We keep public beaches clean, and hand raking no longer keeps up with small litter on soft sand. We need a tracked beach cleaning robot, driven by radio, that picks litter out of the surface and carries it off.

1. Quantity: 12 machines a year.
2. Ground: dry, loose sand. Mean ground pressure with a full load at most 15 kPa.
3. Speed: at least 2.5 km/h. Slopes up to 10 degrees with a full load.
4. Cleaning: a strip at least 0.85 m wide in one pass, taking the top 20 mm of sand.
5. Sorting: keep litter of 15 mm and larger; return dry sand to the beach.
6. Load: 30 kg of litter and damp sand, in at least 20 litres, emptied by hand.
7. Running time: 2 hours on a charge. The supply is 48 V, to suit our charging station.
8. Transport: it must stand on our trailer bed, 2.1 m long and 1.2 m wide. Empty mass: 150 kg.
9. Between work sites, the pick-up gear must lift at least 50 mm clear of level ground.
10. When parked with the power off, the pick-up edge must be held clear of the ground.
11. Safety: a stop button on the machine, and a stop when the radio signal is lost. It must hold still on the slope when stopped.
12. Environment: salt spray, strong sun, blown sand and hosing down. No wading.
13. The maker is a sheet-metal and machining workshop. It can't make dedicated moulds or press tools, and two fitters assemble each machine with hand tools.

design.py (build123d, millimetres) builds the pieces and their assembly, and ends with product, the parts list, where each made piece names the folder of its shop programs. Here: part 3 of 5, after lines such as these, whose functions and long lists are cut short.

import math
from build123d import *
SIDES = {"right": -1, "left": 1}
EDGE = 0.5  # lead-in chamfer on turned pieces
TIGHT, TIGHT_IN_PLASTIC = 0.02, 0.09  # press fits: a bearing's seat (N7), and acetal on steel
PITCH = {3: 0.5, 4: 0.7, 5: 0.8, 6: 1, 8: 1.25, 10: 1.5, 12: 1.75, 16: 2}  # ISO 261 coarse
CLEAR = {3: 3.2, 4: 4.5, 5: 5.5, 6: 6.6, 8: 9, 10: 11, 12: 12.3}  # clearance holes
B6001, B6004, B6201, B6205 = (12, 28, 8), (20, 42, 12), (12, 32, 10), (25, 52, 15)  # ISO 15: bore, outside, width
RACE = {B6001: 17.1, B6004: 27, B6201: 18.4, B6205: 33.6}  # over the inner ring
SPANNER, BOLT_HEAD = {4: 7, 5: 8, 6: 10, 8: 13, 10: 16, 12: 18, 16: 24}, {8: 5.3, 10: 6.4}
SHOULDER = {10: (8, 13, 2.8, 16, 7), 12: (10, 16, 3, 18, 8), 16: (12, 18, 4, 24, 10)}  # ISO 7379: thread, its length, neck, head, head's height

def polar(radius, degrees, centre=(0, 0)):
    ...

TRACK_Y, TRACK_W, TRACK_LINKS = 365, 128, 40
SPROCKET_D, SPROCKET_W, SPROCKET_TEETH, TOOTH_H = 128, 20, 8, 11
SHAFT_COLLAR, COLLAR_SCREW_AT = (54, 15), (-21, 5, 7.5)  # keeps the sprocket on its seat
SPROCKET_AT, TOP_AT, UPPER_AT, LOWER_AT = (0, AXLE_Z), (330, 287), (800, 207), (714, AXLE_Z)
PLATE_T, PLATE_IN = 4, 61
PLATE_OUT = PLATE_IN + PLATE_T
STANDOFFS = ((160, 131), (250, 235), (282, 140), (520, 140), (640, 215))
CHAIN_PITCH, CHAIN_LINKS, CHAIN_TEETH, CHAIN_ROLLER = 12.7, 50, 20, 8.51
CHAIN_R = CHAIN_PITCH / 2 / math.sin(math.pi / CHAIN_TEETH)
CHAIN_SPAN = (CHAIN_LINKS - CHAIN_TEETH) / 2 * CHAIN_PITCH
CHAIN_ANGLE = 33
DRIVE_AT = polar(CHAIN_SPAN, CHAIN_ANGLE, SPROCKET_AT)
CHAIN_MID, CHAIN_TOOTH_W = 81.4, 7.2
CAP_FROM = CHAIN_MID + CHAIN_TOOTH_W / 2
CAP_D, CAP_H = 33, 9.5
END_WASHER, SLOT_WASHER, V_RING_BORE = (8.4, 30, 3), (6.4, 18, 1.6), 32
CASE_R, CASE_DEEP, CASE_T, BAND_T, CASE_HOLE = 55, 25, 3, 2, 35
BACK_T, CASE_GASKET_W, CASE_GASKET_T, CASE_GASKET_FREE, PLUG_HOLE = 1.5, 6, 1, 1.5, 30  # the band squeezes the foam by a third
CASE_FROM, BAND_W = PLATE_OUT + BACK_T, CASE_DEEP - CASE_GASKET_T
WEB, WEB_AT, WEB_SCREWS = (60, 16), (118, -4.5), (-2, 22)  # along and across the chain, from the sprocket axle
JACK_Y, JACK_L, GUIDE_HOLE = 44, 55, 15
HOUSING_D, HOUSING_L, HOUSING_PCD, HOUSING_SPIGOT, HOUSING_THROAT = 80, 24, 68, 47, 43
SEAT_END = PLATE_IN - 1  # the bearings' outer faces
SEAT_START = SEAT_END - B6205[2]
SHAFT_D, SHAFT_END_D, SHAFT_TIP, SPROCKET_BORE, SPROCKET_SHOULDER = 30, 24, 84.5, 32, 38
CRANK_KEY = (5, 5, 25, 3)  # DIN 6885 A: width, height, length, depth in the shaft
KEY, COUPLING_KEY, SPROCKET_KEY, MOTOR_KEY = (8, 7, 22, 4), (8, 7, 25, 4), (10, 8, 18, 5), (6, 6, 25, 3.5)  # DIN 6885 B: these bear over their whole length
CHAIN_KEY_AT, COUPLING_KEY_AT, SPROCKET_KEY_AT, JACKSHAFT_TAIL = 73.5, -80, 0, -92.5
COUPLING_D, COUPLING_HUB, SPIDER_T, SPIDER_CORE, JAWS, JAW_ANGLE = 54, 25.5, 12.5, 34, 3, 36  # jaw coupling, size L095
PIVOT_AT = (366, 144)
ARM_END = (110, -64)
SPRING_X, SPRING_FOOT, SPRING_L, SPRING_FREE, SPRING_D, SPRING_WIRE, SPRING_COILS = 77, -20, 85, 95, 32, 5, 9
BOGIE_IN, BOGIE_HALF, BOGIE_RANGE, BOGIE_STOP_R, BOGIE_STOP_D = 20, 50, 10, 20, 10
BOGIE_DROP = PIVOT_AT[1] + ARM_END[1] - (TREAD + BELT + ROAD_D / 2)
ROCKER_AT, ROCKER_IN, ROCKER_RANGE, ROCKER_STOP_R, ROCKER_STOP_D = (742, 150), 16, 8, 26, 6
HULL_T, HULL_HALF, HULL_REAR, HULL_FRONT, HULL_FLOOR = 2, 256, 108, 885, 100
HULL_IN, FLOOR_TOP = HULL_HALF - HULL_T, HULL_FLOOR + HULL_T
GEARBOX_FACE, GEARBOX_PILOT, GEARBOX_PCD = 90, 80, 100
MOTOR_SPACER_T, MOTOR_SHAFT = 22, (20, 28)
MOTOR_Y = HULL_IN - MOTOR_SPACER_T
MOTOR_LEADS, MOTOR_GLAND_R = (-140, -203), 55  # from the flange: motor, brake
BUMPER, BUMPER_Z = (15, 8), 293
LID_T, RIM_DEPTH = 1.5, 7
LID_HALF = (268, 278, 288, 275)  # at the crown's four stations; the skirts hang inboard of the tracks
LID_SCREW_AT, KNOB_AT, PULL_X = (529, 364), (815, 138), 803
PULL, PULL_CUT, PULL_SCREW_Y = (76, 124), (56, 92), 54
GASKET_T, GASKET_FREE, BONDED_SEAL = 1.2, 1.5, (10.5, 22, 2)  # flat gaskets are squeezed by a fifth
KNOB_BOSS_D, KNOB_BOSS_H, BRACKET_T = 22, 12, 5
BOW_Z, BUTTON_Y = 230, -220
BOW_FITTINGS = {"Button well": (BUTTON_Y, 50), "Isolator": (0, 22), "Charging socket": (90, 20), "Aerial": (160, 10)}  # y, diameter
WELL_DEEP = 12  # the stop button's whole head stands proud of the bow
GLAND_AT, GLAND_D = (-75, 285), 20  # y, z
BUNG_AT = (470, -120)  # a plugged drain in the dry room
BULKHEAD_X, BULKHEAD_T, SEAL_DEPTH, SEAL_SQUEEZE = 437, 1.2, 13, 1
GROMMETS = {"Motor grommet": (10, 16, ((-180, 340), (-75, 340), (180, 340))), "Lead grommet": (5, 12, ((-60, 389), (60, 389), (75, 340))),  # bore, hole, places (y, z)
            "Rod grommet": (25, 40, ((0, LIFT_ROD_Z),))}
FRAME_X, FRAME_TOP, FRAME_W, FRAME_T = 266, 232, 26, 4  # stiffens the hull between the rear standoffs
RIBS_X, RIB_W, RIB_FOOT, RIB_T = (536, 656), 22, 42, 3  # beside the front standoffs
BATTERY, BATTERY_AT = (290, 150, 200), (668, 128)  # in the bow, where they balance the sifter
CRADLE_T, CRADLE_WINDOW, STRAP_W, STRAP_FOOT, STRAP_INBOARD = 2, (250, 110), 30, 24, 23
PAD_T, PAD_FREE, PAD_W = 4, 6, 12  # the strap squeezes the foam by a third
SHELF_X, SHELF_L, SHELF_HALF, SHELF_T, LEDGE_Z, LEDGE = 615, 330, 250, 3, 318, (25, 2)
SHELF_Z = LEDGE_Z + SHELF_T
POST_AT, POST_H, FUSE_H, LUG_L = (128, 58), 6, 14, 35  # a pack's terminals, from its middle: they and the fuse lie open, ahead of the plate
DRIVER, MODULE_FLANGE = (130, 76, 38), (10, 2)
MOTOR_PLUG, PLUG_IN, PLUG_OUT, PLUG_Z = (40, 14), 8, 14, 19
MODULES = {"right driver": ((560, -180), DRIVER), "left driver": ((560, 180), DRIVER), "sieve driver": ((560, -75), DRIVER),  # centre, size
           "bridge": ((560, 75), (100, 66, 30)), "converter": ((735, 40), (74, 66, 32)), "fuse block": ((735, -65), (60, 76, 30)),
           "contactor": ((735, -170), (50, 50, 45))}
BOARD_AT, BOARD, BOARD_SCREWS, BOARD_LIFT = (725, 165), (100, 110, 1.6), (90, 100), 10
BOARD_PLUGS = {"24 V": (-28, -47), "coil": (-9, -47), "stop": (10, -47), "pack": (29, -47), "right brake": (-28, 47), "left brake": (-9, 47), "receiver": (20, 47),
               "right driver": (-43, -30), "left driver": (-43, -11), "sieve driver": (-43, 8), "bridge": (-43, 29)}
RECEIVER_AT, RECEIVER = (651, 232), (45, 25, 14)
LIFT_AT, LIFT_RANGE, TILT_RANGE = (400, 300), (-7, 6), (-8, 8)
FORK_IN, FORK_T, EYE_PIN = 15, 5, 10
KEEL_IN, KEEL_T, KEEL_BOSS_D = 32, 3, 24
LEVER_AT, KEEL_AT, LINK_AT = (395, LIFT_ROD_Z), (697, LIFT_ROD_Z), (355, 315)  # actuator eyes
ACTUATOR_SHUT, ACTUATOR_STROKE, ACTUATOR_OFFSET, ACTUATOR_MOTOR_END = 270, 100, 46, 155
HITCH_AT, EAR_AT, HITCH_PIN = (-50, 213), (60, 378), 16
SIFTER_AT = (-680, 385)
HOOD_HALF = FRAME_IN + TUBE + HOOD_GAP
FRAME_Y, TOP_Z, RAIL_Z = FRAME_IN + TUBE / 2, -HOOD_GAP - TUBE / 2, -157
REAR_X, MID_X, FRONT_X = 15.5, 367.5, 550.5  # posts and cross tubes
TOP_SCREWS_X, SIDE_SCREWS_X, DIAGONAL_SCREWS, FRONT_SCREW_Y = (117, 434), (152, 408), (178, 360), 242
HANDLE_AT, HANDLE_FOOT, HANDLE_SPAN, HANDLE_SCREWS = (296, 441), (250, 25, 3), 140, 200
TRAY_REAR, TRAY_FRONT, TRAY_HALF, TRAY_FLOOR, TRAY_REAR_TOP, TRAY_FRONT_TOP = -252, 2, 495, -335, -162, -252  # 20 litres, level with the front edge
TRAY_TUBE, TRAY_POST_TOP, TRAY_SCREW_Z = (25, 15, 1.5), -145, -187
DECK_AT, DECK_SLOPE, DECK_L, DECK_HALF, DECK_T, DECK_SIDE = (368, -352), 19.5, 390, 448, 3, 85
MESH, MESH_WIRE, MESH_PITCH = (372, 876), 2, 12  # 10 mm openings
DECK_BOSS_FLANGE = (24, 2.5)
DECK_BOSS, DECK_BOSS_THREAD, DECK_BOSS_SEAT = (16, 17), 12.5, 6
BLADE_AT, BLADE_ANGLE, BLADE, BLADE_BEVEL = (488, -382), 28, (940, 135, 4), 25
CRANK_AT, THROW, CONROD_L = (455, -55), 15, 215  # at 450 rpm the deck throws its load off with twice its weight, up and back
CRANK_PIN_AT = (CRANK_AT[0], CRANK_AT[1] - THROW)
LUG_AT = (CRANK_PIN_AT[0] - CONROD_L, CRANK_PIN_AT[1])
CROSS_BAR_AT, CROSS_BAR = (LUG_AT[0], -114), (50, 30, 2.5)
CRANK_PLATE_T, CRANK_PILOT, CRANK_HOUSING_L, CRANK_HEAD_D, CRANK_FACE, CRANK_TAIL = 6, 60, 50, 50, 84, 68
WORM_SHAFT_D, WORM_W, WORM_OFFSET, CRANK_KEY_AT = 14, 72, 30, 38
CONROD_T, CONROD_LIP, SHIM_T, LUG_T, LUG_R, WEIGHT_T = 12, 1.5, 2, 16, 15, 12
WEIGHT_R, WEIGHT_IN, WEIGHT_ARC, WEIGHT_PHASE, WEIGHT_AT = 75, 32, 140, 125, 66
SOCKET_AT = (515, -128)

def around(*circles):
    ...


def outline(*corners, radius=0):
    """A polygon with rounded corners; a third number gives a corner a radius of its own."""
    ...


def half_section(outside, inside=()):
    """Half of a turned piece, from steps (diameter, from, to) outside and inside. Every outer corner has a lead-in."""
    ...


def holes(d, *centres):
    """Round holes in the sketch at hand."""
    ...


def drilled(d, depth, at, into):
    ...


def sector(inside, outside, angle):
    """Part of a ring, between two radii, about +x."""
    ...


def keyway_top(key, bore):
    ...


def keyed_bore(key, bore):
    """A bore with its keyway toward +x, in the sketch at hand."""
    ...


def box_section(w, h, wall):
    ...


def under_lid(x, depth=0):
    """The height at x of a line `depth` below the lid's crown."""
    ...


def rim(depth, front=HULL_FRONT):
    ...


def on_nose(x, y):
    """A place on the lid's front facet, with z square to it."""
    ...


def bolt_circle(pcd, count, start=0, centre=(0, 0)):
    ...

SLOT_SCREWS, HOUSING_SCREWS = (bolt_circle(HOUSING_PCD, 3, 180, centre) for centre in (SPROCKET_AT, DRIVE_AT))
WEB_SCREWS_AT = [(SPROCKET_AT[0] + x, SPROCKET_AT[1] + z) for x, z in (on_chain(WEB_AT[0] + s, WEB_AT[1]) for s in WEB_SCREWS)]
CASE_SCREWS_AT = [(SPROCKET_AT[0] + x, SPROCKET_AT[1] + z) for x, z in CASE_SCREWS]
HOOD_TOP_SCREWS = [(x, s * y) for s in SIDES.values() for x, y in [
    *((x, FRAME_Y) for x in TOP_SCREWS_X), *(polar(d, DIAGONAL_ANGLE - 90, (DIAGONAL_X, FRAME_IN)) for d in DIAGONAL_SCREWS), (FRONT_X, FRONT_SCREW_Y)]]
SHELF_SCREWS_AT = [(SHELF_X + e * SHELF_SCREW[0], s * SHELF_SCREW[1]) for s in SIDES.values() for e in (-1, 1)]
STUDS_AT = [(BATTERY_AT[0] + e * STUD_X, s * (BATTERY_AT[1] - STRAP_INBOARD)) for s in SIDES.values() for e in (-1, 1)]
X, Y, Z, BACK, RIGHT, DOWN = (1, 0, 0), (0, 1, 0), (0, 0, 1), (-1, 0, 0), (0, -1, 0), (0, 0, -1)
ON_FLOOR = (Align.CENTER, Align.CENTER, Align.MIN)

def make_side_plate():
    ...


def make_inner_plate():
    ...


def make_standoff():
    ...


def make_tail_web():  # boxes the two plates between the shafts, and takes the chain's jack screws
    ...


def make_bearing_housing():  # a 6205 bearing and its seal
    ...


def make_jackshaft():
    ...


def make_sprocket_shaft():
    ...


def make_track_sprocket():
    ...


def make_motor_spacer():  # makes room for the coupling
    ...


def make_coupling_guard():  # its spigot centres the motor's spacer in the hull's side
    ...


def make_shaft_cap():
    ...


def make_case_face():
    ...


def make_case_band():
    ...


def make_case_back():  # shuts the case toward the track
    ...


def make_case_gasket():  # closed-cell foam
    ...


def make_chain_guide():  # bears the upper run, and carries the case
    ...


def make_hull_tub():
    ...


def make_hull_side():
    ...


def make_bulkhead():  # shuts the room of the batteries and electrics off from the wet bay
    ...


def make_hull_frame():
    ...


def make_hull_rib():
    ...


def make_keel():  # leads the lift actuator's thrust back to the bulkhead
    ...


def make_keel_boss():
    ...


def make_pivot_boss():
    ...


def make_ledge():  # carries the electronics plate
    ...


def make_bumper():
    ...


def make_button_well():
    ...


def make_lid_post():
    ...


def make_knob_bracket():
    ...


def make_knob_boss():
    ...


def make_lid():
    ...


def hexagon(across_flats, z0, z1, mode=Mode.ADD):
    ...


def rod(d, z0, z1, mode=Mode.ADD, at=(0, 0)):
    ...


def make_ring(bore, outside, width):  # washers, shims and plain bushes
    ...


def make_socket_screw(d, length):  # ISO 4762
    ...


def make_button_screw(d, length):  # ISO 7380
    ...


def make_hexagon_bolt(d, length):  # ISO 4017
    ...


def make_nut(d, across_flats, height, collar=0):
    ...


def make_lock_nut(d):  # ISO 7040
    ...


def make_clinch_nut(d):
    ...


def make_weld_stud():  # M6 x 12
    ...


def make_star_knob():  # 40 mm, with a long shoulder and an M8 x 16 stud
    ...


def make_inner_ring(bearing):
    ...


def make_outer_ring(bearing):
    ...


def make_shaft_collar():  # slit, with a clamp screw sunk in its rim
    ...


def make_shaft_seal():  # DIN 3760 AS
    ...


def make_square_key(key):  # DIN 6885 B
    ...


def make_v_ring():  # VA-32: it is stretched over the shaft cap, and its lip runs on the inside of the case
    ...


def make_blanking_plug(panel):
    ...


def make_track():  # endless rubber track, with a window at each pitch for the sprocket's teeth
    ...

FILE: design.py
def make_chain():  # ISO 606 08B-1
    run, wrap = (CHAIN_LINKS - CHAIN_TEETH) // 2, CHAIN_TEETH // 2
    half = [(k * CHAIN_PITCH, -CHAIN_R) for k in range(run)] + [polar(CHAIN_R, -90 + k * 180 / wrap, (CHAIN_SPAN, 0)) for k in range(wrap)]
    pins = half + [(CHAIN_SPAN - x, -y) for x, y in half]
    plates = [Solid.extrude(Pos(0, 0, e * (3.9 + k % 2 * 1.8)) * around((*pins[k - 1], 5.9), (*pins[k], 5.9)), (0, 0, e * 1.6)) for k in range(CHAIN_LINKS) for e in (-1, 1)]
    with BuildPart() as chain:
        add(plates + [Solid.make_cylinder(d / 2, 2 * h, Plane((*at, -h))) for at in pins for d, h in ((CHAIN_ROLLER, 3.9), (4.45, 8.5))])
    return chain.part


def make_chain_sprocket():
    seat, start = CHAIN_ROLLER / 2 + 0.05, SEAT_END - CHAIN_MID
    with BuildPart() as sprocket:
        with BuildSketch():
            Circle(CHAIN_R + 2.5)
            with PolarLocations(CHAIN_R, CHAIN_TEETH):
                add(around((0, 0, seat), (6, 0, seat + 2.5)), mode=Mode.SUBTRACT)
        extrude(amount=CHAIN_TOOTH_W / 2, both=True)
        rod(40, start + 1, 0)
        rod(RACE[B6205], start, 0)
        rod(SHAFT_END_D, start, CHAIN_TOOTH_W, Mode.SUBTRACT)
        Box(keyway_top(KEY, SHAFT_END_D), KEY[0], -2 * start, align=(Align.MIN, Align.CENTER, Align.CENTER), mode=Mode.SUBTRACT)
    return sprocket.part


def make_coupling(key, bore):  # one hub, with its jaws toward +z
    with BuildPart() as hub:
        with BuildSketch():
            Circle(COUPLING_D / 2)
            keyed_bore(key, bore)
        extrude(amount=-COUPLING_HUB)
        with BuildSketch():
            with PolarLocations(0, JAWS, 90 / JAWS):
                add(sector(SPIDER_CORE / 2, COUPLING_D / 2, JAW_ANGLE))
        extrude(amount=SPIDER_T - EDGE)
    return hub.part


def make_spider():
    with BuildPart() as spider:
        with BuildSketch():
            Circle(COUPLING_D / 2)
            with PolarLocations(0, 2 * JAWS, 90 / JAWS):
                add(sector(SPIDER_CORE / 2, COUPLING_D, JAW_ANGLE), mode=Mode.SUBTRACT)
        extrude(amount=SPIDER_T)
    return spider.part

def gearbox_flange(z0, z1):
    extrude(Pos(0, 0, z0) * (box_section(GEARBOX_FACE, GEARBOX_FACE, 12).without_holes()), z1 - z0)
    for at in bolt_circle(GEARBOX_PCD, 4, 45):
        rod(6, z0, z1, Mode.SUBTRACT, at)


def make_track_motor():  # from the flange: planetary gearbox, brushless motor, brake; the leads leave toward +x
    with BuildPart() as motor:
        gearbox_flange(-14, 0)
        rod(GEARBOX_PILOT, 0, HULL_T)
        rod(GEARBOX_FACE - 2, -95, -14)
        extrude(Pos(0, 0, -95) * box_section(86, 86, 14).without_holes(), -90)
        rod(80, -225, -185)
        for z, d in zip(MOTOR_LEADS, (18, 10)):
            add(Solid.make_cylinder(d / 2, MOTOR_GLAND_R, Plane((0, 0, z), z_dir=X)))
        rod(25.2, -20, HULL_T, Mode.SUBTRACT)
    return motor.part


def make_track_motor_shaft():
    d, end = MOTOR_SHAFT
    with BuildPart() as shaft:
        revolve(half_section([(25, -19.9, end - COUPLING_HUB), (d, end - COUPLING_HUB, end)]), Axis.Z)
        add(Pos(d / 2 - MOTOR_KEY[3], 0, end - COUPLING_HUB / 2) * make_square_key(MOTOR_KEY))
    return shaft.part


def make_sieve_motor():  # worm gearbox with a hollow shaft; the motor stands toward +x
    worm = Plane((0, WORM_OFFSET, WORM_W / 2), x_dir=Y, z_dir=X)
    with BuildPart() as motor:
        gearbox_flange(0, 12)
        rod(CRANK_PILOT, -2.5, 0)
        rod(76, 12, WORM_W)
        for d, start, end in ((46, -38, 45), (60, 45, 53), (76, 53, 125)):
            add(Solid.make_cylinder(d / 2, end - start, worm.offset(start)))
        with Locations((70, WORM_OFFSET, WORM_W + 6)):
            Box(34, 30, 28)  # terminal box
        rod(25.2, -2.5, WORM_W, Mode.SUBTRACT)
    return motor.part


def make_sieve_motor_shaft():
    with BuildPart() as shaft:
        with BuildSketch():
            Circle(12.5)
            keyed_bore(CRANK_KEY, WORM_SHAFT_D)
        extrude(amount=WORM_W + 0.4)
    return shaft.part


def make_actuator():  # the rear eye is the origin, the motor lies toward -x
    with BuildPart() as actuator:
        extrude(Pos(0, 0, 18) * around((-ACTUATOR_OFFSET, 0, 26), (0, 0, 26)), 45)
        extrude(Plane.XZ * around((0, 0, 14), (0, 30, 14)), 14, both=True)
        rod(42, 63, ACTUATOR_MOTOR_END, at=(-ACTUATOR_OFFSET, 0))
        rod(38, 63, ACTUATOR_SHUT - 36)
        rod(41, ACTUATOR_SHUT - 36, ACTUATOR_SHUT - 22)
        rod(25.2, 61, ACTUATOR_SHUT, Mode.SUBTRACT)
        drilled(EYE_PIN + 0.2, 28, (0, -14, 0), Y)
    return actuator.part


def make_actuator_rod():  # the front eye is the origin
    with BuildPart() as ram:
        revolve(half_section([(25, 63 - ACTUATOR_SHUT, 12.5)]), Axis.Z)
        drilled(EYE_PIN + 0.2, 26, (0, -13, 0), Y)
    return ram.part


def make_mesh():
    rows, columns = (round(size / MESH_PITCH) for size in MESH)
    lengthwise = [Solid.make_box(MESH[0], MESH_WIRE, MESH_WIRE, Plane((-MESH[0] / 2, (k - columns // 2) * MESH_PITCH - MESH_WIRE / 2, 0))) for k in range(columns)]
    crosswise = [Solid.make_box(MESH_WIRE, MESH[1], MESH_WIRE, Plane(((k - rows // 2) * MESH_PITCH - MESH_WIRE / 2, -MESH[1] / 2, MESH_WIRE))) for k in range(rows)]
    return Part(Compound(lengthwise + crosswise).wrapped)


# ---------------------------------------------------------------- bought: fittings and electrics

def make_rim_seal():  # edge trim, pushed onto the hull's sides and bow
    band = lambda top, front: Plane.XZ * outline(*rim(top, front), *rim(SEAL_DEPTH, front)[::-1])
    with BuildPart() as seal:
        extrude(band(LID_T - SEAL_SQUEEZE, HULL_FRONT + HULL_T), HULL_HALF + HULL_T, both=True)
        extrude(Plane.XZ * outline(*rim(0, HULL_FRONT - 2 * HULL_T), *rim(20, HULL_FRONT - 2 * HULL_T)[::-1]), HULL_IN - HULL_T, both=True, mode=Mode.SUBTRACT)
        for s in SIDES.values():
            extrude(Pos(0, s * (HULL_IN + HULL_T / 2)) * (Plane.XZ * outline(*rim(RIM_DEPTH), *rim(20)[::-1])), HULL_T / 2, both=True, mode=Mode.SUBTRACT)
        with Locations((HULL_FRONT - HULL_T / 2, 0, under_lid(HULL_FRONT, RIM_DEPTH) - 10)):
            Box(HULL_T, 2 * HULL_HALF, 20, mode=Mode.SUBTRACT)
    return seal.part


def make_bulkhead_seal():  # the same trim, along the bulkhead's top
    top, half = under_lid(BULKHEAD_X), BULKHEAD_T / 2
    section = outline((-half - 2, top - SEAL_DEPTH), (-half, top - SEAL_DEPTH), (-half, top - RIM_DEPTH), (half, top - RIM_DEPTH), (half, top - SEAL_DEPTH),
                      (half + 2, top - SEAL_DEPTH), (half + 2, top - LID_T + SEAL_SQUEEZE), (-half - 2, top - LID_T + SEAL_SQUEEZE))
    with BuildPart() as seal:
        extrude(Plane.XZ * section, HULL_IN - HULL_T, both=True)
    return seal.part


def make_grommet(name):
    (bore, hole, _), t, lip, flange = GROMMETS[name], BULKHEAD_T, 1.5, 2.5
    r = hole / 2
    with BuildPart() as grommet:
        revolve(Plane.XZ * outline((bore / 2, -flange), (r + lip, -flange, 1), (r + lip, 0), (r, 0), (r, t), (r + lip, t), (r - 0.5, t + flange), (bore / 2, t + flange)), Axis.Z)
    return grommet.part


def make_flush_pull():
    with BuildPart() as pull:
        with BuildSketch():
            RectangleRounded(*PULL, 6)
            holes(CLEAR[4], (0, -PULL_SCREW_Y), (0, PULL_SCREW_Y))
        extrude(amount=2)
        Box(PULL_CUT[0] - 1, PULL_CUT[1] - 1, 14, align=(Align.CENTER, Align.CENTER, Align.MAX))
        with Locations((0, 0, -12)):
            Box(PULL_CUT[0] - 5, PULL_CUT[1] - 5, 14, align=ON_FLOOR, mode=Mode.SUBTRACT)
        with BuildSketch(Plane.XY.offset(-5)):  # the bail, folded in
            RectangleRounded(PULL_CUT[0] - 5, PULL_CUT[1] - 16, 10)
            with Locations((8, 0)):
                RectangleRounded(PULL_CUT[0] - 5, PULL_CUT[1] - 30, 5, mode=Mode.SUBTRACT)
        extrude(amount=6)
    return pull.part


def make_pull_gasket():
    with BuildPart() as gasket:
        with BuildSketch():
            RectangleRounded(*PULL, 6)
            Rectangle(*PULL_CUT, mode=Mode.SUBTRACT)
            holes(4, (0, -PULL_SCREW_Y), (0, PULL_SCREW_Y))
        extrude(amount=GASKET_FREE)
    return gasket.part


def make_battery():
    with BuildPart() as pack:
        Box(*BATTERY, align=ON_FLOOR)
        fillet(pack.edges(), 4)
        for e in (-1, 1):
            rod(20, BATTERY[2], BATTERY[2] + POST_H, at=(POST_AT[0], e * POST_AT[1]))
            rod(8, BATTERY[2] - 10, BATTERY[2] + POST_H, Mode.SUBTRACT, (POST_AT[0], e * POST_AT[1]))
    return pack.part


def make_terminal(height):  # a cable lug, or the fuse that takes its place on the plus post
    with BuildPart() as terminal:
        extrude(around((0, 0, 9), (LUG_L - 15, 0, 5)), height)
        add(Solid.make_cylinder(4.5, 20, Plane((LUG_L - 20, 0, 4.5), z_dir=X)))
        rod(8.4, 0, height, Mode.SUBTRACT)
    return terminal.part


def make_terminal_cap():  # for the head of an M8 bolt
    with BuildPart() as cap:
        rod(19, 0, 6.8)
        hexagon(SPANNER[8] - TIGHT_IN_PLASTIC, 0, 5.3, Mode.SUBTRACT)
    return cap.part


def plug_face():
    """The outline of a motor plug, keyed by a cut corner."""
    w, h = MOTOR_PLUG[0] / 2, MOTOR_PLUG[1] / 2
    return Plane.YZ * outline((-w, -h), (w, -h), (w, h - 4), (w - 4, h), (-w, h))


def make_motor_plug():
    with BuildPart() as plug:
        extrude(plug_face(), PLUG_IN)
        Box(PLUG_OUT, MOTOR_PLUG[0] + 4, MOTOR_PLUG[1] + 2, align=(Align.MAX, Align.CENTER, Align.CENTER))
    return plug.part


def make_module(size, socket=False):  # a cased unit with a flange on each side
    length, width, height = size
    with BuildPart() as module:
        with BuildSketch():
            RectangleRounded(length, width + 2 * MODULE_FLANGE[0], 3)
            holes(CLEAR[4], *((0, e * (width + MODULE_FLANGE[0]) / 2) for e in (-1, 1)))
        extrude(amount=MODULE_FLANGE[1])
        Box(length, width, height, align=ON_FLOOR)
        chamfer(module.edges().filter_by(Axis.X).group_by(Axis.Z)[-1], 3)
        if socket:
            extrude(Pos(-length / 2, 0, PLUG_Z) * plug_face(), PLUG_IN, mode=Mode.SUBTRACT)
    return module.part


def make_receiver():
    with BuildPart() as receiver:
        Box(*RECEIVER, align=ON_FLOOR)
    return receiver.part


def panel_fitting(*steps):
    """A round unit in a panel whose face is z = 0, from steps (diameter, from, to)."""
    with BuildPart() as fitting:
        revolve(half_section(steps), Axis.Z)
    return fitting.part


def make_stop_button():
    with BuildPart() as button:
        add(panel_fitting((20, -47, -13), (22, -13, 0), (29.5, 0, 11), (18, 11, 20)))
        rod(40, 20, 39)
        fillet(button.edges().group_by(Axis.Z)[-1], 9)
    return button.part


def make_isolator():  # it goes in from behind
    with BuildPart() as isolator:
        add(panel_fitting((48, -45, -HULL_T), (22, -HULL_T, 8)))
        with Locations((0, 0, 8)):
            Box(19, 6, 13, align=ON_FLOOR)
    return isolator.part


def make_socket():  # sealed, for the charger and for the sieve motor
    with BuildPart() as socket:
        add(panel_fitting((18, -28, -14), (20, -14, 0), (28, 0, 4), (22, 4, 16)))
    return socket.part


def make_plug():
    with BuildPart() as plug:
        revolve(half_section([(28, 5, 22), (22, 22, 45), (15, 45, 58)], [(22, 5, 16), (0, 16, 58)]), Axis.Z)
    return plug.part


def make_aerial():
    return panel_fitting((10, -12, 0), (30, 0, 6), (22, 6, 19))


def make_gland():
    with BuildPart() as gland:
        hexagon(25, 0, 6.5)
        add(panel_fitting((GLAND_D, -9, 6.5), (24, 6.5, 27)))
        rod(10, -9, 27, Mode.SUBTRACT)
    return gland.part


# ---------------------------------------------------------------- places; right-hand copies come first

def across(at, y=0, way=-1, turn=0):
    """A place at (x, z) whose own z points along y."""
    return Location(Plane((at[0], y, at[1]), x_dir=Vector(X).rotate(Axis.Y, -turn), z_dir=(0, way, 0)))


def along(at, way, side):
    return Location(Plane(at, x_dir=Vector(side).cross(Vector(way)), z_dir=way))


def pair(centres, y, way=1):
    """On both sides of the robot, facing outward (way 1) or inward."""
    return [across(at, s * y, s * way) for s in SIDES.values() for at in centres]


def plates(y, *centres, turn=0):
    return [across(at, s * y, -1, turn) for s in SIDES.values() for at in centres or [(0, 0)]]


def on_tracks(centres, v=0, way=1, turn=0):
    return [across(at, s * (TRACK_Y + v), s * way, turn) for s in SIDES.values() for at in centres]


def within(frames, *places):
    return [frame * place for frame in frames for place in places]


def both_ends(frames, z=0):
    return within(frames, Pos(0, 0, z), FLIP * Pos(0, 0, z))


def actuator_frame(rear, front, motor):
    way = Vector(front[0] - rear[0], 0, front[1] - rear[1])
    return along((rear[0], 0, rear[1]), way, (0, -motor, 0))


FLIP = Rot(0, 180, 0)
ORIGIN = [Location()]
SHAFTS = on_tracks([DRIVE_AT, SPROCKET_AT], turn=CHAIN_ANGLE)
JACKSHAFTS, SPROCKET_SHAFTS = SHAFTS[::2], SHAFTS[1::2]
HOUSINGS = [at for frame in on_tracks([DRIVE_AT, SPROCKET_AT]) for at in (frame, frame * Rot(180, 0, 0))]
COUPLINGS = within(JACKSHAFTS, Pos(0, 0, JACKSHAFT_TAIL - SPIDER_T))
CHAINS = plates(TRACK_Y, SPROCKET_AT, turn=CHAIN_ANGLE)
JACKS = within(CHAINS, *(along((HOUSING_D / 2, WEB_AT[1], e * JACK_Y), BACK, Z) for e in (-1, 1)))
IDLERS = on_tracks([TOP_AT, UPPER_AT, LOWER_AT], turn=-90)
ROCKERS = on_tracks([ROCKER_AT])
RODS = [along((ROCKER_AT[0], s * TRACK_Y, ROCKER_AT[1]), X, Y) for s in SIDES.values()]
ARMS = within(plates(TRACK_Y, PIVOT_AT), Location(), FLIP)
BOGIES = within(ARMS, Pos(*ARM_END))
ROAD_WHEELS = within(BOGIES, Pos(-BOGIE_HALF, -BOGIE_DROP), Pos(BOGIE_HALF, -BOGIE_DROP))
SPRINGS = within(ARMS, along((SPRING_X, SPRING_FOOT, 0), Y, Z))
KNOBS = [on_nose(KNOB_AT[0], s * KNOB_AT[1]) for s in SIDES.values()]
PULL_SCREWS = [on_nose(PULL_X, s * PULL_SCREW_Y) for s in SIDES.values()]
PACKS = [Pos(BATTERY_AT[0], s * BATTERY_AT[1], FLOOR_TOP) for s in SIDES.values()]
CRADLES = [PACKS[0], PACKS[1] * Rot(0, 0, 180)]
POSTS = within(PACKS, *(Pos(POST_AT[0], e * POST_AT[1], CRADLE_T + PAD_T + BATTERY[2] + POST_H) for e in (-1, 1)))
BOW = {name: along((HULL_FRONT, y, BOW_Z), X, Z) for name, (y, _) in BOW_FITTINGS.items()}
STOP_BUTTON = BOW["Button well"] * Pos(0, 0, -WELL_DEEP)
BEHIND_BOW, ON_GASKET = FLIP * Pos(0, 0, HULL_T), Pos(0, 0, GASKET_T)
GLAND = along((HULL_REAR, *GLAND_AT), BACK, Z)
ACTUATOR_EYES = ((KEEL_AT, LEVER_AT), (LINK_AT, EAR_AT))
ACTUATORS = [actuator_frame(*ACTUATOR_EYES[0], 1), actuator_frame(*ACTUATOR_EYES[1], -1)]
EYES = [across(KEEL_AT, KEEL_IN + KEEL_T), *(across(at, FORK_IN + FORK_T) for at in (LEVER_AT, LINK_AT, EAR_AT))]
BULKHEAD = [along((BULKHEAD_X, 0, 0), X, Z)]
SIFTER = [Pos(SIFTER_AT[0], 0, SIFTER_AT[1])]
DECK = within(SIFTER, Pos(DECK_AT[0], 0, DECK_AT[1]) * Rot(0, DECK_SLOPE, 0))
BLADE_TIP = within(SIFTER, Pos(BLADE_AT[0], 0, BLADE_AT[1]) * Rot(0, BLADE_ANGLE, 0))
CRANK = within(SIFTER, across(CRANK_AT, turn=-90))
WORM_END = within(CRANK, Rot(180, 0, 0) * Pos(0, 0, CRANK_PLATE_T / 2))
ROD_EYES = within(SIFTER, across(LUG_AT, -CRANK_FACE), across(CRANK_PIN_AT, -CRANK_FACE))
WEIGHT = within(CRANK, Pos(0, 0, WEIGHT_AT) * Rot(0, 0, WEIGHT_PHASE))
LUG_CAPS = within(SIFTER, Pos(CROSS_BAR_AT[0], LUG_T / 2 - CRANK_FACE, CROSS_BAR_AT[1] - CROSS_BAR[1] / 2) * FLIP)
SOCKET = within(SIFTER, across(SOCKET_AT, -CRANK_PLATE_T / 2))
HANDLES = within(SIFTER, *(Pos(HANDLE_AT[0], s * HANDLE_AT[1]) for s in SIDES.values()))
HOOD_SCREWS = within(SIFTER, *(Pos(*at) for at in HOOD_TOP_SCREWS), *pair([(x, RAIL_Z) for x in SIDE_SCREWS_X], HOOD_HALF))
LEGS = within(SIFTER, *(Pos(FRONT_X, s * FRAME_Y) for s in SIDES.values()))
TRAY_SCREWS = within(SIFTER, *(along((TRAY_REAR, s * FRAME_Y, TRAY_SCREW_Z), BACK, Z) for s in SIDES.values()))
PLACED = {}


def under_case(centres, washer=0):
    """Screw heads on the back of the chain case, and across from them on the inner plate."""
    return within(on_tracks(centres), Pos(0, 0, CASE_FROM + washer), FLIP * Pos(0, 0, PLATE_OUT + washer))


def in_bulkhead(grommet):
    return within(BULKHEAD, *(Pos(at) for at in GROMMETS[grommet][2]))


def sifter_pair(centres, y, way=1):
    return within(SIFTER, *pair(centres, y, way))


def frame_pair(x, z, way, side=None):
    """A tube on each side of the sifter's frame; its tapped wall looks outward unless `side` is given."""
    return within(SIFTER, *(along((x, s * FRAME_Y, z), way, side or (0, s, 0)) for s in SIDES.values()))


def copies(name, piece, places):
    PLACED.update({f"{name}-{k + 1}": place for k, place in enumerate(places)})
    return [place * piece for place in places]


# ---------------------------------------------------------------- bill of materials

STEEL, STAINLESS, BAR, SHEET, ACETAL = "mild steel S235", "stainless steel 304", "aluminium 6061-T6", "aluminium 5052-H32", "acetal (POM)"
STRONG_STEEL, WEAR_STEEL, FOAM, RUBBER = "structural steel S355", "wear steel 450 HB", "foam", "rubber NR"
BLACK, WHITE, CREAM, BRIGHT = "black paint", "#e9edf0 paint", "#e4e2d3 paint", "stainless steel"
MADE = {
    (STEEL, BLACK): ("Hull tub", "Hull side", "Bulkhead", "Hull frame", "Hull rib", "Keel", "Keel boss", "Pivot boss", "Ledge", "Bumper", "Button well", "Lid post", "Knob bracket",
                     "Knob boss", "Lift plug", "Lift brace", "Crank tube", "Cross tube", "Top rail", "Side rail", "Rear post", "Leg sleeve", "Diagonal", "Tray rail", "Tray post", "Hitch plate",
                     "Front brace", "Rear brace", "Crank plate", "Tray runner"),
    (STRONG_STEEL, BLACK): ("Lift tube", "Lift lever", "Lift arm", "Front tube", "Hitch tube"),
    (STEEL, WHITE): ("Carrier", "Carrier end", "Carrier ear"),
    (STAINLESS, BRIGHT): ("Jackshaft", "Sprocket shaft", "Spine", "Spacer", "Idler hub", "Idler axle", "Top disc", "Upper disc", "Lower disc", "Rocker plate",
                          "Pivot shaft", "Arm plate", "Spring seat", "Spring", "Bogie pin", "Bogie stop", "Bogie plate", "Road axle", "Lift pin", "Crank shaft",
                          "Counterweight", "Weight segment", "Crank spacer", "Crank collar", "Deck boss", "Rod lug", "Lug cap", "Swing bar", "Swing stub",
                          "Hanger", "Rear hanger", "Blade beam", "Cheek", "Handle foot", "Handle post",
                          "Handle bar", "Leg", "Leg foot", "Leg cap"),
    (SHEET, WHITE): ("Lid", "Side plate", "Case face", "Case band"),
    (SHEET, BLACK): ("Inner plate",),
    (SHEET, CREAM): ("Hood", "Motor box", "Tray"),
    (SHEET, "aluminium"): ("Battery cradle", "Battery strap", "Electronics plate", "Deck", "Bar flange", "Clamp strip", "Flap strip", "Case back"),
    (BAR, "aluminium"): ("Cross bar", "Deck beam"),
    (BAR, "black anodised aluminium"): ("Standoff", "Bearing housing", "Track sprocket", "Shaft cap", "Tension block", "Crank housing", "Con rod",
                                        "Tension rod", "Tail web", "Motor spacer", "Coupling guard"),
    (ACETAL, "black plastic"): ("Wheel sleeve", "Chain guide", "Top wheel", "Upper wheel", "Lower wheel", "Pivot collar", "Bogie bush", "Road wheel"),
    (WEAR_STEEL, "grey paint"): ("Blade",),
    (FOAM, "black rubber"): ("Battery pad", "Case gasket"),
    (RUBBER, "black rubber"): ("Flap",),
    ("FR4", "green"): ("Controller board",),
}
# Standard screws and nuts are stainless. Those that have no nylon insert go in with medium threadlocker, except knobs and lid screws, which are greased,
# and wing screws and set screws, which have a nylon patch against the shaking.
# Ball bearings are stainless and sealed (2RS, C3).
STANDARD = {
    "ISO7380 M4x12": ("Pull screw",), "ISO7380 M5x16": ("Block screw", "Flap screw"), "ISO7380 M5x20": ("Strip screw",), "ISO7380 M5x40": ("Case screw",),
    "ISO7380 M6x12": ("Lid screw", "Bogie screw", "Road axle screw"), "ISO7380 M6x20": ("Housing screw", "Slot screw"),
    "ISO7380 M8x16": ("Spacer screw",), "ISO7380 M8x20": ("Cap screw", "Web screw"), "ISO10642 M5x16": ("Blade screw",),
    "ISO4026 M10x50": ("Lock screw",), "ISO4026 M12x60": ("Tension screw",),
    "ISO4762 M3x6": ("Board screw",), "ISO4762 M4x8": ("Module screw",), "ISO4762 M5x12": ("Plate screw", "Crank housing screw"),
    "ISO4762 M6x35": ("Track motor screw",), "ISO4762 M6x16": ("Lift pin screw", "Sieve motor screw", "Collar screw"), "ISO4762 M6x20": ("Crank screw", "Lug screw", "Bar screw"),
    "ISO4762 M8x35": ("Weight screw",), "ISO4762 M10x20": ("Hull screw", "Handle screw"), "ISO4762 M10x25": ("Standoff screw",),
    "ISO4017 M8x16": ("Lug bolt",), "ISO4017 M8x20": ("Cheek bolt",), "ISO4017 M8x25": ("Fuse bolt",), "ISO4017 M8x55": ("Jack screw",), "ISO4017 M10x30": ("Hitch bolt",),
    "ISO10511 M4": ("Pull nut",), "ISO7040 M5": ("Strip nut", "Blade nut", "Flap nut"), "ISO7040 M6": ("Strap nut", "Bar nut"), "ISO7040 M8": ("Eye nut", "Cheek nut"),
    "ISO7040 M10": ("Rocker nut", "Hitch nut", "Handle nut"), "ISO7040 M12": ("Idler nut",), "ISO4032 M8": ("Jack nut",), "ISO4032 M12": ("Carrier nut",),
    "ISO4035 M16": ("Hanger nut",),
    "CLINCH M3": ("Board nut",), "CLINCH M4": ("Module nut",), "CLINCH M5": ("Tray nut", "Case nut"),
    "ISO7089 M6": ("Bar washer",), "ISO7089 M8": ("Eye washer",), "ISO7089 M10": ("Rocker washer", "Standoff washer"), "ISO7089 M12": ("Idler washer",), "ISO7089 M16": ("Hanger washer",),
    **{f"BEARING {number}": (f"{use} bearing inner ring", f"{use} bearing outer ring") for use, number in (("Drive", 6205), ("Road", 6001), ("Rod", 6201))},
    "BEARING 6004": tuple(f"{use} bearing {ring} ring" for use in ("Idler", "Crank") for ring in ("inner", "outer")),
}


def thread(male, d, z0, z1, at=(0, 0), pitch=None):
    return {"male": male, "d": d, "pitch": pitch or PITCH[d], "from": [*at, z0], "to": [*at, z1]}


def unit(name, material, finish, grams, *threads):
    return {"bought": name, "material": material, "finish": finish, "grams": grams, **({"threads": list(threads)} if threads else {})}


def shoulder_screw(d, length, grams):
    size, tail, neck, *_ = SHOULDER[d]
    return unit(f"shoulder screw {d} x {length}, M{size}, ISO 7379, 12.9, zinc flake", "alloy steel 42CrMo4", "zinc steel", grams, thread(True, size, -neck, -tail))


def wing_screw(length):
    return unit(f"wing screw M5 x {length}, DIN 316, A2", BRIGHT, BRIGHT, 8, thread(True, 5, -length, 0))


def key_unit(key, form="B"):
    return unit("parallel key {} x {} x {}, DIN 6885 ".format(*key) + form, "steel C45", "steel", round(math.prod(key[:3]) * 0.007))


def bush_unit(sizes, grams):
    return unit(f"flanged plain bush {sizes}, plastic", "filled pa6 with solid lubricant", "dark grey plastic", grams)


TRACK_MOTOR = "brushless motor 48 V 500 W 3000 rpm with Hall sensors, enclosed 24 V spring brake and 25:1 planetary gearbox, IP67 with sealed glands"
SIEVE_MOTOR = "brushless motor 48 V 300 W 3500 rpm with Hall sensors and 7.5:1 worm gearbox, hollow shaft 14, IP65"
ACTUATOR = "electric linear actuator 24 V, 6000 N, 5 mm/s, stroke 100, self-locking, with adjustable end switches and position signal, IP66"
SEALED_PLUG = "sealed circular connector M20, 3 + 5 pins, 20 A, IP67"
MOTOR_DRIVER = "brushless motor driver 48 V 30 A with Hall inputs and current limit, with its keyed, latching motor plug"
BRIDGE = "dual H-bridge motor driver 24 V 2 x 10 A with two position inputs, with its keyed, latching motor plug"
UNITS_BOUGHT = {
    "Track": unit("endless rubber track 128 x 54 x 40, corded", "rubber", "black rubber", 4900),
    "Chain": unit("roller chain 08B-1, simplex, 50 pitches", "steel", "steel", 445),
    "Chain sprocket": unit("sprocket 08B-1, 20 teeth, bore 24, keyway 8", "steel C45", "steel", 355),
    "Motor hub": unit("jaw coupling hub L095, bore 20, keyway 6", "sintered steel", "blackened steel", 380),
    "Coupling": unit("jaw coupling hub L095, bore 24, keyway 8", "sintered steel", "blackened steel", 355),
    "Coupling spider": unit("jaw coupling spider L095, Hytrel, 63 N m steady, for 0.38 mm of offset", "TPE", "#d8c8a0 plastic", 20),
    "Cap seal": unit("V-ring seal VA-32, nbr", "rubber NBR", "black rubber", 3),
    "End washer": unit("thick washer 8.4 x 30 x 3, A2", BRIGHT, BRIGHT, 15), "Slot washer": unit("wide washer M6, DIN 9021, A2", BRIGHT, BRIGHT, 3),
    **{name: unit(f"rubber blanking plug for a {PLUG_HOLE} mm hole in a {panel} mm panel", "rubber NBR", "black rubber", 3) | {"flexible": True}
       for name, panel in (("Case plug", CASE_T), ("Drain plug", HULL_T))},
    "Post cap": unit("ribbed end plug for 25 x 15 tube", "LDPE", "dark grey plastic", 2),
    "Hitch shim": unit("shim washers 10.5 x 20, A2, stacked to fill the gap", BRIGHT, BRIGHT, 4),
    "Track motor": unit(TRACK_MOTOR, "aluminium and steel", "black paint", 6000, *(thread(False, 6, 0, -14, at) for at in bolt_circle(GEARBOX_PCD, 4, 45))),
    "Track motor shaft": unit(TRACK_MOTOR, "steel", "steel", 150),
    "Sieve motor": unit(SIEVE_MOTOR, "aluminium and steel", "grey paint", 2600, *(thread(False, 6, 0, 12, at) for at in bolt_circle(GEARBOX_PCD, 4, 45))),
    "Sieve motor shaft": unit(SIEVE_MOTOR, "steel", "steel", 185),
    "Actuator": unit(ACTUATOR, "aluminium and steel", "black paint", 1344),
    "Actuator rod": unit(ACTUATOR, "chromed steel with a bronze eye", "chrome", 476),
    "Sprocket collar": unit("clamping shaft collar 30 x 54 x 15, slit, for an M6 screw", "aluminium", "aluminium", 65,
                            {"male": False, "d": 6, "pitch": PITCH[6], **{end: [COLLAR_SCREW_AT[0], y, COLLAR_SCREW_AT[2]] for end, y in (("from", -0.8), ("to", -14))}}),
    "Shaft seal": unit("rotary shaft seal 30 x 52 x 7, type AS, nbr", "rubber", "black rubber", 19),
    "Coupling key": key_unit(COUPLING_KEY), "Chain key": key_unit(KEY), "Sprocket key": key_unit(SPROCKET_KEY), "Crank key": key_unit(CRANK_KEY, "A"),
    "Rocker pin": shoulder_screw(12, 40, 58), "Rod pin": shoulder_screw(12, 12, 34), "Eye pin": shoulder_screw(10, 40, 39), "Keel pin": shoulder_screw(10, 70, 57),
    "Hanger pin": shoulder_screw(10, 16, 24), "Swing pin": shoulder_screw(10, 10, 20), "Carrier pin": shoulder_screw(16, 10, 62),
    "Leg pin": unit("slotted spring pin ISO 8752 4 x 50, A2", BRIGHT, BRIGHT, 3), "Rocker stop": unit("slotted spring pin ISO 8752 6 x 40, A2", BRIGHT, BRIGHT, 5),
    "Lug pin": unit("slotted spring pin ISO 8752 6 x 12, A2", BRIGHT, BRIGHT, 2),
    "Hitch peg": unit("grooved pin ISO 8740 8 x 16, A1", BRIGHT, BRIGHT, 6), "Arm stop": unit("hardened dowel pin 10 m6 x 120, ISO 8734, C1", "stainless steel 420", BRIGHT, 73),
    "Strap stud": unit("wide-flange weld stud M6 x 12, flange 13, steel 4.8", STEEL, "steel", 3, thread(True, 6, 2, 12)),
    "Rocker bush": unit("wrapped composite bush 12 x 14 x 12", "steel, bronze and PTFE", "bronze", 4),
    "Lift bush": bush_unit("20 x 23 x 21.5, flange 30", 4), "Carrier bush": bush_unit("16 x 18 x 9, flange 24", 1),
    "Hanger bush": bush_unit("10 x 12 x 7, flange 18", 0.6), "Swing bush": bush_unit("10 x 12 x 7, flange 18", 0.6),
    "Rod shim": unit("shim ring 12 x 18 x 2, DIN 988", BRIGHT, BRIGHT, 2), "Crank washer": unit("thick washer M6, DIN 7349, A2", BRIGHT, BRIGHT, 5),
    "Hood nut": unit("blind rivet nut M5, flat head, sheet 0.5-3, steel", "zinc steel", "zinc steel", 2, thread(False, 5, -6.5, -12)),
    **dict.fromkeys(("Leg nut", "Ledge nut"), unit("hexagon weld nut M5, DIN 929, plain", "steel", "black paint", 2, thread(False, 5, 0, 4))),
    "Hood screw": wing_screw(16), "Leg screw": wing_screw(10), "Tray screw": wing_screw(20),
    "Mesh": unit("welded wire mesh, 10 mm openings, 2 mm wire, cut to size", BRIGHT, BRIGHT, 1350),
    **{name: unit("edge trim seal for 1 to 2 mm sheet, cut to length", "rubber EPDM", "black rubber", grams) for name, grams in (("Rim seal", 150), ("Bulkhead seal", 35))},
    **{name: unit(f"blind rubber grommet for a {hole} mm hole in a {BULKHEAD_T} mm panel, pierced for {bore} mm", "rubber EPDM", "black rubber", round(hole ** 2 / 200, 1)) | {"flexible": True}
       for name, (bore, hole, _) in GROMMETS.items()},
    **{name: unit(f"flat gasket {sizes} x 1.5", "rubber EPDM", "black rubber", 0.7) for name, sizes in (("Switch gasket", "22 x 30"), ("Socket gasket", "20 x 28"), ("Aerial gasket", "10 x 28"))},
    "Screw seal": unit("sealing washer 10.5 x 22 x 2, with a bonded nitrile lip", BRIGHT, BRIGHT, 4),
    "Knob washer": unit("sealing washer 8.4 x 22 x 2, with a bonded EPDM face", BRIGHT, "blackened steel", 4),
    "Lid knob": unit("star knob 40 with a long shoulder, M8x16 stud", "pa6, glass-filled", "black plastic", 29, thread(True, 8, 0, -16)),
    "Flush pull": unit("recessed folding handle 76 x 124", BRIGHT, "blackened steel", 180),
    "Pull gasket": unit("flat gasket for the recessed handle, 76 x 124 x 1.5", "rubber EPDM", "black rubber", 7),
    "Battery": unit("LiFePO4 battery 25.6 V 50 Ah with protection board and thermistor, IP65", "ABS", "black plastic", 9500,
                    *(thread(False, 8, BATTERY[2] + POST_H, BATTERY[2] - 10, (POST_AT[0], e * POST_AT[1])) for e in (-1, 1))),
    "Main fuse": unit("terminal fuse 58 V 60 A with cable lug", "ceramic and copper", "red plastic", 40),
    "Cable lug": unit("cable lug 10 mm2, M8", "copper", "tin", 10),
    "Terminal cap": unit("insulating cap for an M8 hexagon head", "LDPE", "black plastic", 1),
    "Motor driver": unit(MOTOR_DRIVER, "aluminium", "black paint", 450), "Motor plug": unit(MOTOR_DRIVER, "pa6", "green plastic", 15),
    "Actuator bridge": unit(BRIDGE, "aluminium", "black paint", 160), "Actuator plug": unit(BRIDGE, "pa6", "green plastic", 15),
    "Converter": unit("DC-DC converter 48 V to 24 V 15 A, with a fused input lead", "aluminium", "aluminium", 320),
    "Fuse block": unit("fuse block 58 V with negative bus, fuses 30 A, 30 A, 15 A", "pa6", "black plastic", 150),
    "Contactor": unit("contactor 48 V 100 A with precharge resistor, coil 24 V", "pa6", "black plastic", 330),
    "Receiver": unit("2.4 GHz radio receiver, 8 channels, serial output with fail-safe", "ABS", "black plastic", 15),
    "Board standoff": unit("brass board pillar M3 x 10, male-female", "brass", "brass", 2, thread(True, 3, 0, -6), thread(False, 3, BOARD_LIFT, BOARD_LIFT - 7)),
    "Stop button": unit("emergency stop button 22 mm, 40 mm head, twist release, 2 NC 10 A", "pa6", "red plastic", 55, thread(True, 22, 0, -13, pitch=1.5)),
    "Isolator": unit("battery isolator switch 48 V 100 A", "pa6", "red plastic", 120, thread(True, 22, -HULL_T, 8, pitch=1.5)),
    "Switch nut": unit("panel nut M22 x 1.5", "brass", "nickel", 9, thread(False, 22, 0, 5, pitch=1.5)),
    "Charging socket": unit("sealed charging socket M20, 2 pins, 20 A, with cap and fused lead", "pa6", "black plastic", 30, thread(True, 20, 0, -14, pitch=1.5)),
    "Sieve socket": unit(SEALED_PLUG, "pa6", "black plastic", 30, thread(True, 20, 0, -14, pitch=1.5)),
    "Sieve plug": unit(SEALED_PLUG, "pa6", "black plastic", 35),
    "Gland": unit("cable gland M20 x 1.5, cable 7 to 13 mm, nylon, IP68", "pa6", "black plastic", 13, thread(True, 20, 0, -9, pitch=1.5)),
    "Panel nut": unit("panel nut M20 x 1.5", "pa6", "black plastic", 2, thread(False, 20, 0, 5, pitch=1.5)),
    "Aerial": unit("2.4 GHz low-profile aerial, bulkhead M10, IP67", "ABS", "black plastic", 14, thread(True, 10, 0, -12, pitch=0.75)),
    "Aerial nut": unit("panel nut M10 x 0.75", "brass", "nickel", 2, thread(False, 10, 0, 3, pitch=0.75)),
}
pieces = {name: {"folder": name.lower().replace(" ", "_"), "material": material, "finish": finish} for (material, finish), names in MADE.items() for name in names}
pieces |= {name: {"bought": standard} for standard, names in STANDARD.items() for name in names} | UNITS_BOUGHT
for name in ("Handle screw", "Spacer screw", "Cap screw", "Hitch bolt", "Lock screw"):
    pieces[name]["finish"] = "blackened steel"
pieces["Deck boss"]["threads"] = [thread(True, DECK_BOSS[0], -DECK_BOSS[1], DECK_BOSS_THREAD - DECK_BOSS[1]), thread(False, 8, -DECK_BOSS[1], DECK_BOSS_FLANGE[1] - DECK_BOSS_SEAT)]


# ---------------------------------------------------------------- words for joints, order and cables

def share(k, shares, *names):
    """The k-th of so many equal runs of each piece's copies."""
    runs = [[copy for copy in PLACED if copy.rpartition("-")[0] == name] for name in names]
    return [copy for run in runs for copy in run[k * len(run) // shares:(k + 1) * len(run) // shares]]


def every(*names):
    return share(0, 1, *names)


def joined(how, *pairs):
    """Each copy of the more numerous piece is joined to the copy of the other piece that it belongs to."""
    runs = [sorted((every(a), every(b)), key=len) for a, b in pairs]
    return [[copy, few[k * len(few) // len(many)], how] for few, many in runs for k, copy in enumerate(many)]


def xyz(place):
    return [round(v, 3) for v in place.position]


def direction(place, way=Z):
    return [round(v, 4) + 0 for v in (place * Pos(way)).position - place.position]


def hinge(name, on, moves, place, swing=None, **words):
    return {"name": name, "type": "hinge", "on": on, "moves": moves, "at": xyz(place), "axis": Y, **({"range": swing} if swing else {}), **words}


def put(names, way=Z, travel=300):
    return [{"put": [name], "from": way, "travel": travel} for name in ([names] if isinstance(names, str) else names)]


def axially(names, way=Z, travel=60):
    """Steps that bring copies in along one of their own axes; those that come the same way share a step."""
    ways = {}
    for name in names:
        ways.setdefault(tuple(direction(PLACED[name], way)), []).append(name)
    return [{"put": together, "from": common, "travel": travel} for common, together in ways.items()]


def from_inside(names, way=Z, travel=130, shift=0):
    """Steps for what is lowered into the hull and then brought in along one of its own axes."""
    return [{"put": [name], "path": [[travel * v for v in direction(PLACED[name], way)], *[(shift, 0, 0)] * bool(shift), (0, 0, 300)]} for name in names]


def group(name, *steps):
    return [{"group": name, "steps": [step for some in steps for step in some]}]


def outward(*names, travel=100):
    return [step for k, s in enumerate(SIDES.values()) for step in put(share(k, 2, *names), (0, s, 0), travel)]


def cable(d, colour, *corners):
    """A cable through corners (x, y, z), bent at over three diameters. A corner on another body than the hull begins with that body's name."""
    on = [corner[0] if len(corner) == 4 else "hull" for corner in corners]
    at = [Vector(corner[-3:]) for corner in corners]
    ways = [(b - a).normalized() for a, b in zip(at, at[1:])]
    through = [(on[0], at[0], ways[0])]
    for body, corner, come, go in zip(on[1:], at[1:], ways, ways[1:]):
        cut = 3.2 * d * math.tan(math.radians(come.get_angle(go)) / 2)
        through += [(body, corner - come * cut, come), (body, corner + go * cut, go)]
    through += [(on[-1], at[-1], ways[-1])]
    return {"d": d, "finish": f"{colour} rubber", "through": [[body, [round(v, 2) for v in p], [round(v, 3) for v in way]] for body, p, way in through]}

def terminal(module, end, y, z, plug=0):
    """A terminal in a module's front (end 1) or rear face (end -1)."""
    (mx, my), size = MODULES[module]
    return mx + end * (size[0] / 2 + plug), my + y, SHELF_Z + z


def on_top(module, x=0):
    (mx, my), size = MODULES[module]
    return mx + x, my, SHELF_Z + size[2]


def on_board(plug):
    return BOARD_AT[0] + BOARD_PLUGS[plug][0], BOARD_AT[1] + BOARD_PLUGS[plug][1], SHELF_Z + BOARD_LIFT + BOARD[2]


def behind_bow(fitting, depth, y, z):
    return HULL_FRONT - depth + GASKET_T * (-1 if fitting == "Isolator" else 1), BOW_FITTINGS[fitting][0] + y, BOW_Z + z


def behind_button(y, z):
    return behind_bow("Button well", WELL_DEEP + 47, y, z)


def by_x(d, colour, start, x, end, skew=0):
    """A cable that leaves and arrives along x, and crosses at x."""
    return cable(d, colour, start, (x, *start[1:]), (x + skew, *end[1:]), end)


def over_packs(d, colour, start, x, end):
    """A cable that rises between the packs at x, and crosses over them."""
    return cable(d, colour, start, (x, *start[1:]), (x, start[1], end[2]), (x, *end[1:]), end)


def arch(plug, z, end, d=3):
    """A lead that rises from a plug of the controller, and crosses at z."""
    return cable(d, "grey", on_board(plug), (*on_board(plug)[:2], z), (*end[:2], z), end)


def on_body(body, frame, *points):
    return [(body, *xyz(frame * Pos(p))) for p in points]


if __name__ == "__main__":
    assembly = Compound(children=[
        *copies("Hull tub", make_hull_tub(), ORIGIN),  # Hull tub
        *copies("Hull side", make_hull_side(), plates(HULL_IN + HULL_T / 2)),  # Hull side
        *copies("Bulkhead", make_bulkhead(), BULKHEAD),  # Bulkhead
        *copies("Hull frame", make_hull_frame(), [along((FRAME_X, 0, 0), X, Z)]),  # Hull frame
        *copies("Hull rib", make_hull_rib(), [along((x, s * HULL_IN, 0), (-s, 0, 0), Z) for s in SIDES.values() for x in RIBS_X]),  # Hull rib
        *copies("Keel", make_keel(), plates(KEEL_IN + KEEL_T / 2)),  # Keel
        *copies("Keel boss", make_keel_boss(), pair([KEEL_AT], 0)),  # Keel boss
        *copies("Strap stud", make_weld_stud(), [Pos(*at, FLOOR_TOP) for at in STUDS_AT]),  # Strap stud
        *copies("Pivot boss", make_pivot_boss(), pair([LIFT_AT], HULL_HALF)),  # Pivot boss
        *copies("Ledge", make_ledge(), [along((SHELF_X, s * HULL_IN, LEDGE_Z), (s, 0, 0), DOWN) for s in SIDES.values()]),  # Ledge
        *copies("Ledge nut", make_nut(5, 10, 4), [Pos(*at, LEDGE_Z - LEDGE[1]) * FLIP for at in SHELF_SCREWS_AT]),  # Ledge nut
        *copies("Bumper", make_bumper(), [across((HULL_FRONT + BUMPER[0] / 2, BUMPER_Z))]),  # Bumper
        *copies("Button well", make_button_well(), [BOW["Button well"]]),  # Button well
        *copies("Lid post", make_lid_post(), pair([LID_SCREW_AT], HULL_HALF)),  # Lid post
        *copies("Knob bracket", make_knob_bracket(), within(KNOBS, Pos(0, 0, -LID_T - KNOB_BOSS_H))),  # Knob bracket
        *copies("Knob boss", make_knob_boss(), within(KNOBS, Pos(0, 0, -LID_T - KNOB_BOSS_H))),  # Knob boss
        *copies("Rim seal", make_rim_seal(), ORIGIN),  # Rim seal
        *copies("Bulkhead seal", make_bulkhead_seal(), [Pos(BULKHEAD_X + BULKHEAD_T / 2, 0)]),  # Bulkhead seal
        *copies("Motor grommet", make_grommet("Motor grommet"), in_bulkhead("Motor grommet")),  # Motor grommet
        *copies("Lead grommet", make_grommet("Lead grommet"), in_bulkhead("Lead grommet")),  # Lead grommet
        *copies("Rod grommet", make_grommet("Rod grommet"), in_bulkhead("Rod grommet")),  # Rod grommet
        *copies("Drain plug", make_blanking_plug(HULL_T), [Pos(*BUNG_AT, HULL_FLOOR) * FLIP]),  # Drain plug
        *copies("Lid", make_lid(), ORIGIN),  # Lid
        *copies("Knob washer", make_ring(8.4, 22, 2), KNOBS),  # Knob washer
        *copies("Lid knob", make_star_knob(), within(KNOBS, Pos(0, 0, 2))),  # Lid knob
        *copies("Lid screw", make_button_screw(6, 12), pair([LID_SCREW_AT], LID_HALF[2])),  # Lid screw
        *copies("Pull gasket", make_pull_gasket(), [on_nose(PULL_X, 0)]),  # Pull gasket
        *copies("Flush pull", make_flush_pull(), [on_nose(PULL_X, 0) * ON_GASKET]),  # Flush pull
        *copies("Pull screw", make_button_screw(4, 12), within(PULL_SCREWS, Pos(0, 0, GASKET_T + 2))),  # Pull screw
        *copies("Pull nut", make_lock_nut(4), within(PULL_SCREWS, FLIP * Pos(0, 0, LID_T))),  # Pull nut

        *copies("Track motor", make_track_motor(), on_tracks([DRIVE_AT], MOTOR_Y - TRACK_Y, turn=90)),  # Track motor
        *copies("Track motor shaft", make_track_motor_shaft(), within(JACKSHAFTS, Pos(0, 0, MOTOR_Y - TRACK_Y))),  # Track motor shaft
        *copies("Motor spacer", make_motor_spacer(), pair([DRIVE_AT], MOTOR_Y)),  # Motor spacer
        *copies("Track motor screw", make_socket_screw(6, 35), pair(bolt_circle(GEARBOX_PCD, 4, 45, DRIVE_AT), HULL_HALF)),  # Track motor screw
        *copies("Motor hub", make_coupling(MOTOR_KEY, MOTOR_SHAFT[0]), COUPLINGS),  # Motor hub
        *copies("Coupling spider", make_spider(), COUPLINGS),  # Coupling spider
        *copies("Coupling", make_coupling(COUPLING_KEY, SHAFT_END_D), within(COUPLINGS, Pos(0, 0, SPIDER_T) * Rot(180, 0, 0))),  # Coupling
        *copies("Coupling key", make_square_key(COUPLING_KEY), within(JACKSHAFTS, Pos(SHAFT_END_D / 2 - COUPLING_KEY[3], 0, COUPLING_KEY_AT))),  # Coupling key
        *copies("Coupling guard", make_coupling_guard(), pair([DRIVE_AT], HULL_HALF)),  # Coupling guard
        *copies("Jackshaft", make_jackshaft(), JACKSHAFTS),  # Jackshaft
        *copies("Sprocket shaft", make_sprocket_shaft(), SPROCKET_SHAFTS),  # Sprocket shaft
        *copies("Track sprocket", make_track_sprocket(), SPROCKET_SHAFTS),  # Track sprocket
        *copies("Sprocket collar", make_shaft_collar(), within(SPROCKET_SHAFTS, Pos(0, 0, SPROCKET_W / 2))),  # Sprocket collar
        *copies("Collar screw", make_socket_screw(6, 16), within(SPROCKET_SHAFTS, Pos(0, 0, SPROCKET_W / 2) * along(COLLAR_SCREW_AT, Y, Z))),  # Collar screw
        *copies("Sprocket key", make_square_key(SPROCKET_KEY), within(SPROCKET_SHAFTS, Pos(SPROCKET_BORE / 2 - SPROCKET_KEY[3], 0, SPROCKET_KEY_AT))),  # Sprocket key
        *copies("Bearing housing", make_bearing_housing(), HOUSINGS),  # Bearing housing
        *copies("Drive bearing inner ring", make_inner_ring(B6205), within(HOUSINGS, Pos(0, 0, SEAT_START))),  # Drive bearing inner ring
        *copies("Drive bearing outer ring", make_outer_ring(B6205), within(HOUSINGS, Pos(0, 0, SEAT_START))),  # Drive bearing outer ring
        *copies("Shaft seal", make_shaft_seal(), within(HOUSINGS, Pos(0, 0, PLATE_IN - HOUSING_L))),  # Shaft seal
        *copies("Slot washer", make_ring(*SLOT_WASHER), under_case(SLOT_SCREWS)),  # Slot washer
        *copies("Slot screw", make_button_screw(6, 20), under_case(SLOT_SCREWS, SLOT_WASHER[2])),  # Slot screw
        *copies("Housing screw", make_button_screw(6, 20), under_case(HOUSING_SCREWS)),  # Housing screw
        *copies("Tail web", make_tail_web(), within(CHAINS, Pos(*WEB_AT))),  # Tail web
        *copies("Web screw", make_button_screw(8, 20), under_case(WEB_SCREWS_AT)),  # Web screw
        *copies("Jack screw", make_hexagon_bolt(8, JACK_L), within(JACKS, Pos(0, 0, -BOLT_HEAD[8]))),  # Jack screw
        *copies("Jack nut", make_nut(8, SPANNER[8], 6.8), within(JACKS, Pos(0, 0, (HOUSING_D + WEB[0]) / 2 - WEB_AT[0]))),  # Jack nut
        *copies("Chain sprocket", make_chain_sprocket(), within(SHAFTS, Pos(0, 0, CHAIN_MID))),  # Chain sprocket
        *copies("Chain key", make_square_key(KEY), within(SHAFTS, Pos(SHAFT_END_D / 2 - KEY[3], 0, CHAIN_KEY_AT))),  # Chain key
        *copies("Shaft cap", make_shaft_cap(), within(JACKSHAFTS, Pos(0, 0, CAP_FROM))),  # Shaft cap
        *copies("Cap seal", make_v_ring(), within(JACKSHAFTS, Pos(0, 0, CAP_FROM))),  # Cap seal
        *copies("End washer", make_ring(*END_WASHER), within(SPROCKET_SHAFTS, Pos(0, 0, CAP_FROM))),  # End washer
        *copies("Cap screw", make_button_screw(8, 20), [at * Pos(0, 0, CAP_FROM + seat) for at, seat in zip(SHAFTS, 2 * (CAP_H - 5, END_WASHER[2]))]),  # Cap screw
        *copies("Chain", make_chain(), plates(TRACK_Y + CHAIN_MID, SPROCKET_AT, turn=CHAIN_ANGLE)),  # Chain
        *copies("Case back", make_case_back(), plates(TRACK_Y + PLATE_OUT + BACK_T / 2)),  # Case back
        *copies("Case gasket", make_case_gasket(), plates(TRACK_Y + CASE_FROM + CASE_GASKET_FREE / 2, SPROCKET_AT, turn=CHAIN_ANGLE)),  # Case gasket
        *copies("Chain guide", make_chain_guide(), plates(TRACK_Y + CASE_FROM + CASE_DEEP / 2, SPROCKET_AT)),  # Chain guide
        *copies("Case band", make_case_band(), plates(TRACK_Y + CASE_FROM + CASE_DEEP - BAND_W / 2, SPROCKET_AT, turn=CHAIN_ANGLE)),  # Case band
        *copies("Case face", make_case_face(), plates(TRACK_Y + CASE_FROM + CASE_DEEP + CASE_T / 2, SPROCKET_AT)),  # Case face
        *copies("Case plug", make_blanking_plug(CASE_T), on_tracks([SPROCKET_AT], CASE_FROM + CASE_DEEP + CASE_T)),  # Case plug
        *copies("Case nut", make_clinch_nut(5), on_tracks(CASE_SCREWS_AT, PLATE_IN, -1)),  # Case nut
        *copies("Case screw", make_button_screw(5, 40), on_tracks(CASE_SCREWS_AT, CASE_FROM + CASE_DEEP + CASE_T)),  # Case screw

        *copies("Track", make_track(), plates(TRACK_Y)),  # Track
        *copies("Side plate", make_side_plate(), plates(TRACK_Y + PLATE_IN + PLATE_T / 2)),  # Side plate
        *copies("Inner plate", make_inner_plate(), plates(TRACK_Y - PLATE_IN - PLATE_T / 2)),  # Inner plate
        *copies("Standoff", make_standoff(), pair(STANDOFFS, HULL_HALF)),  # Standoff
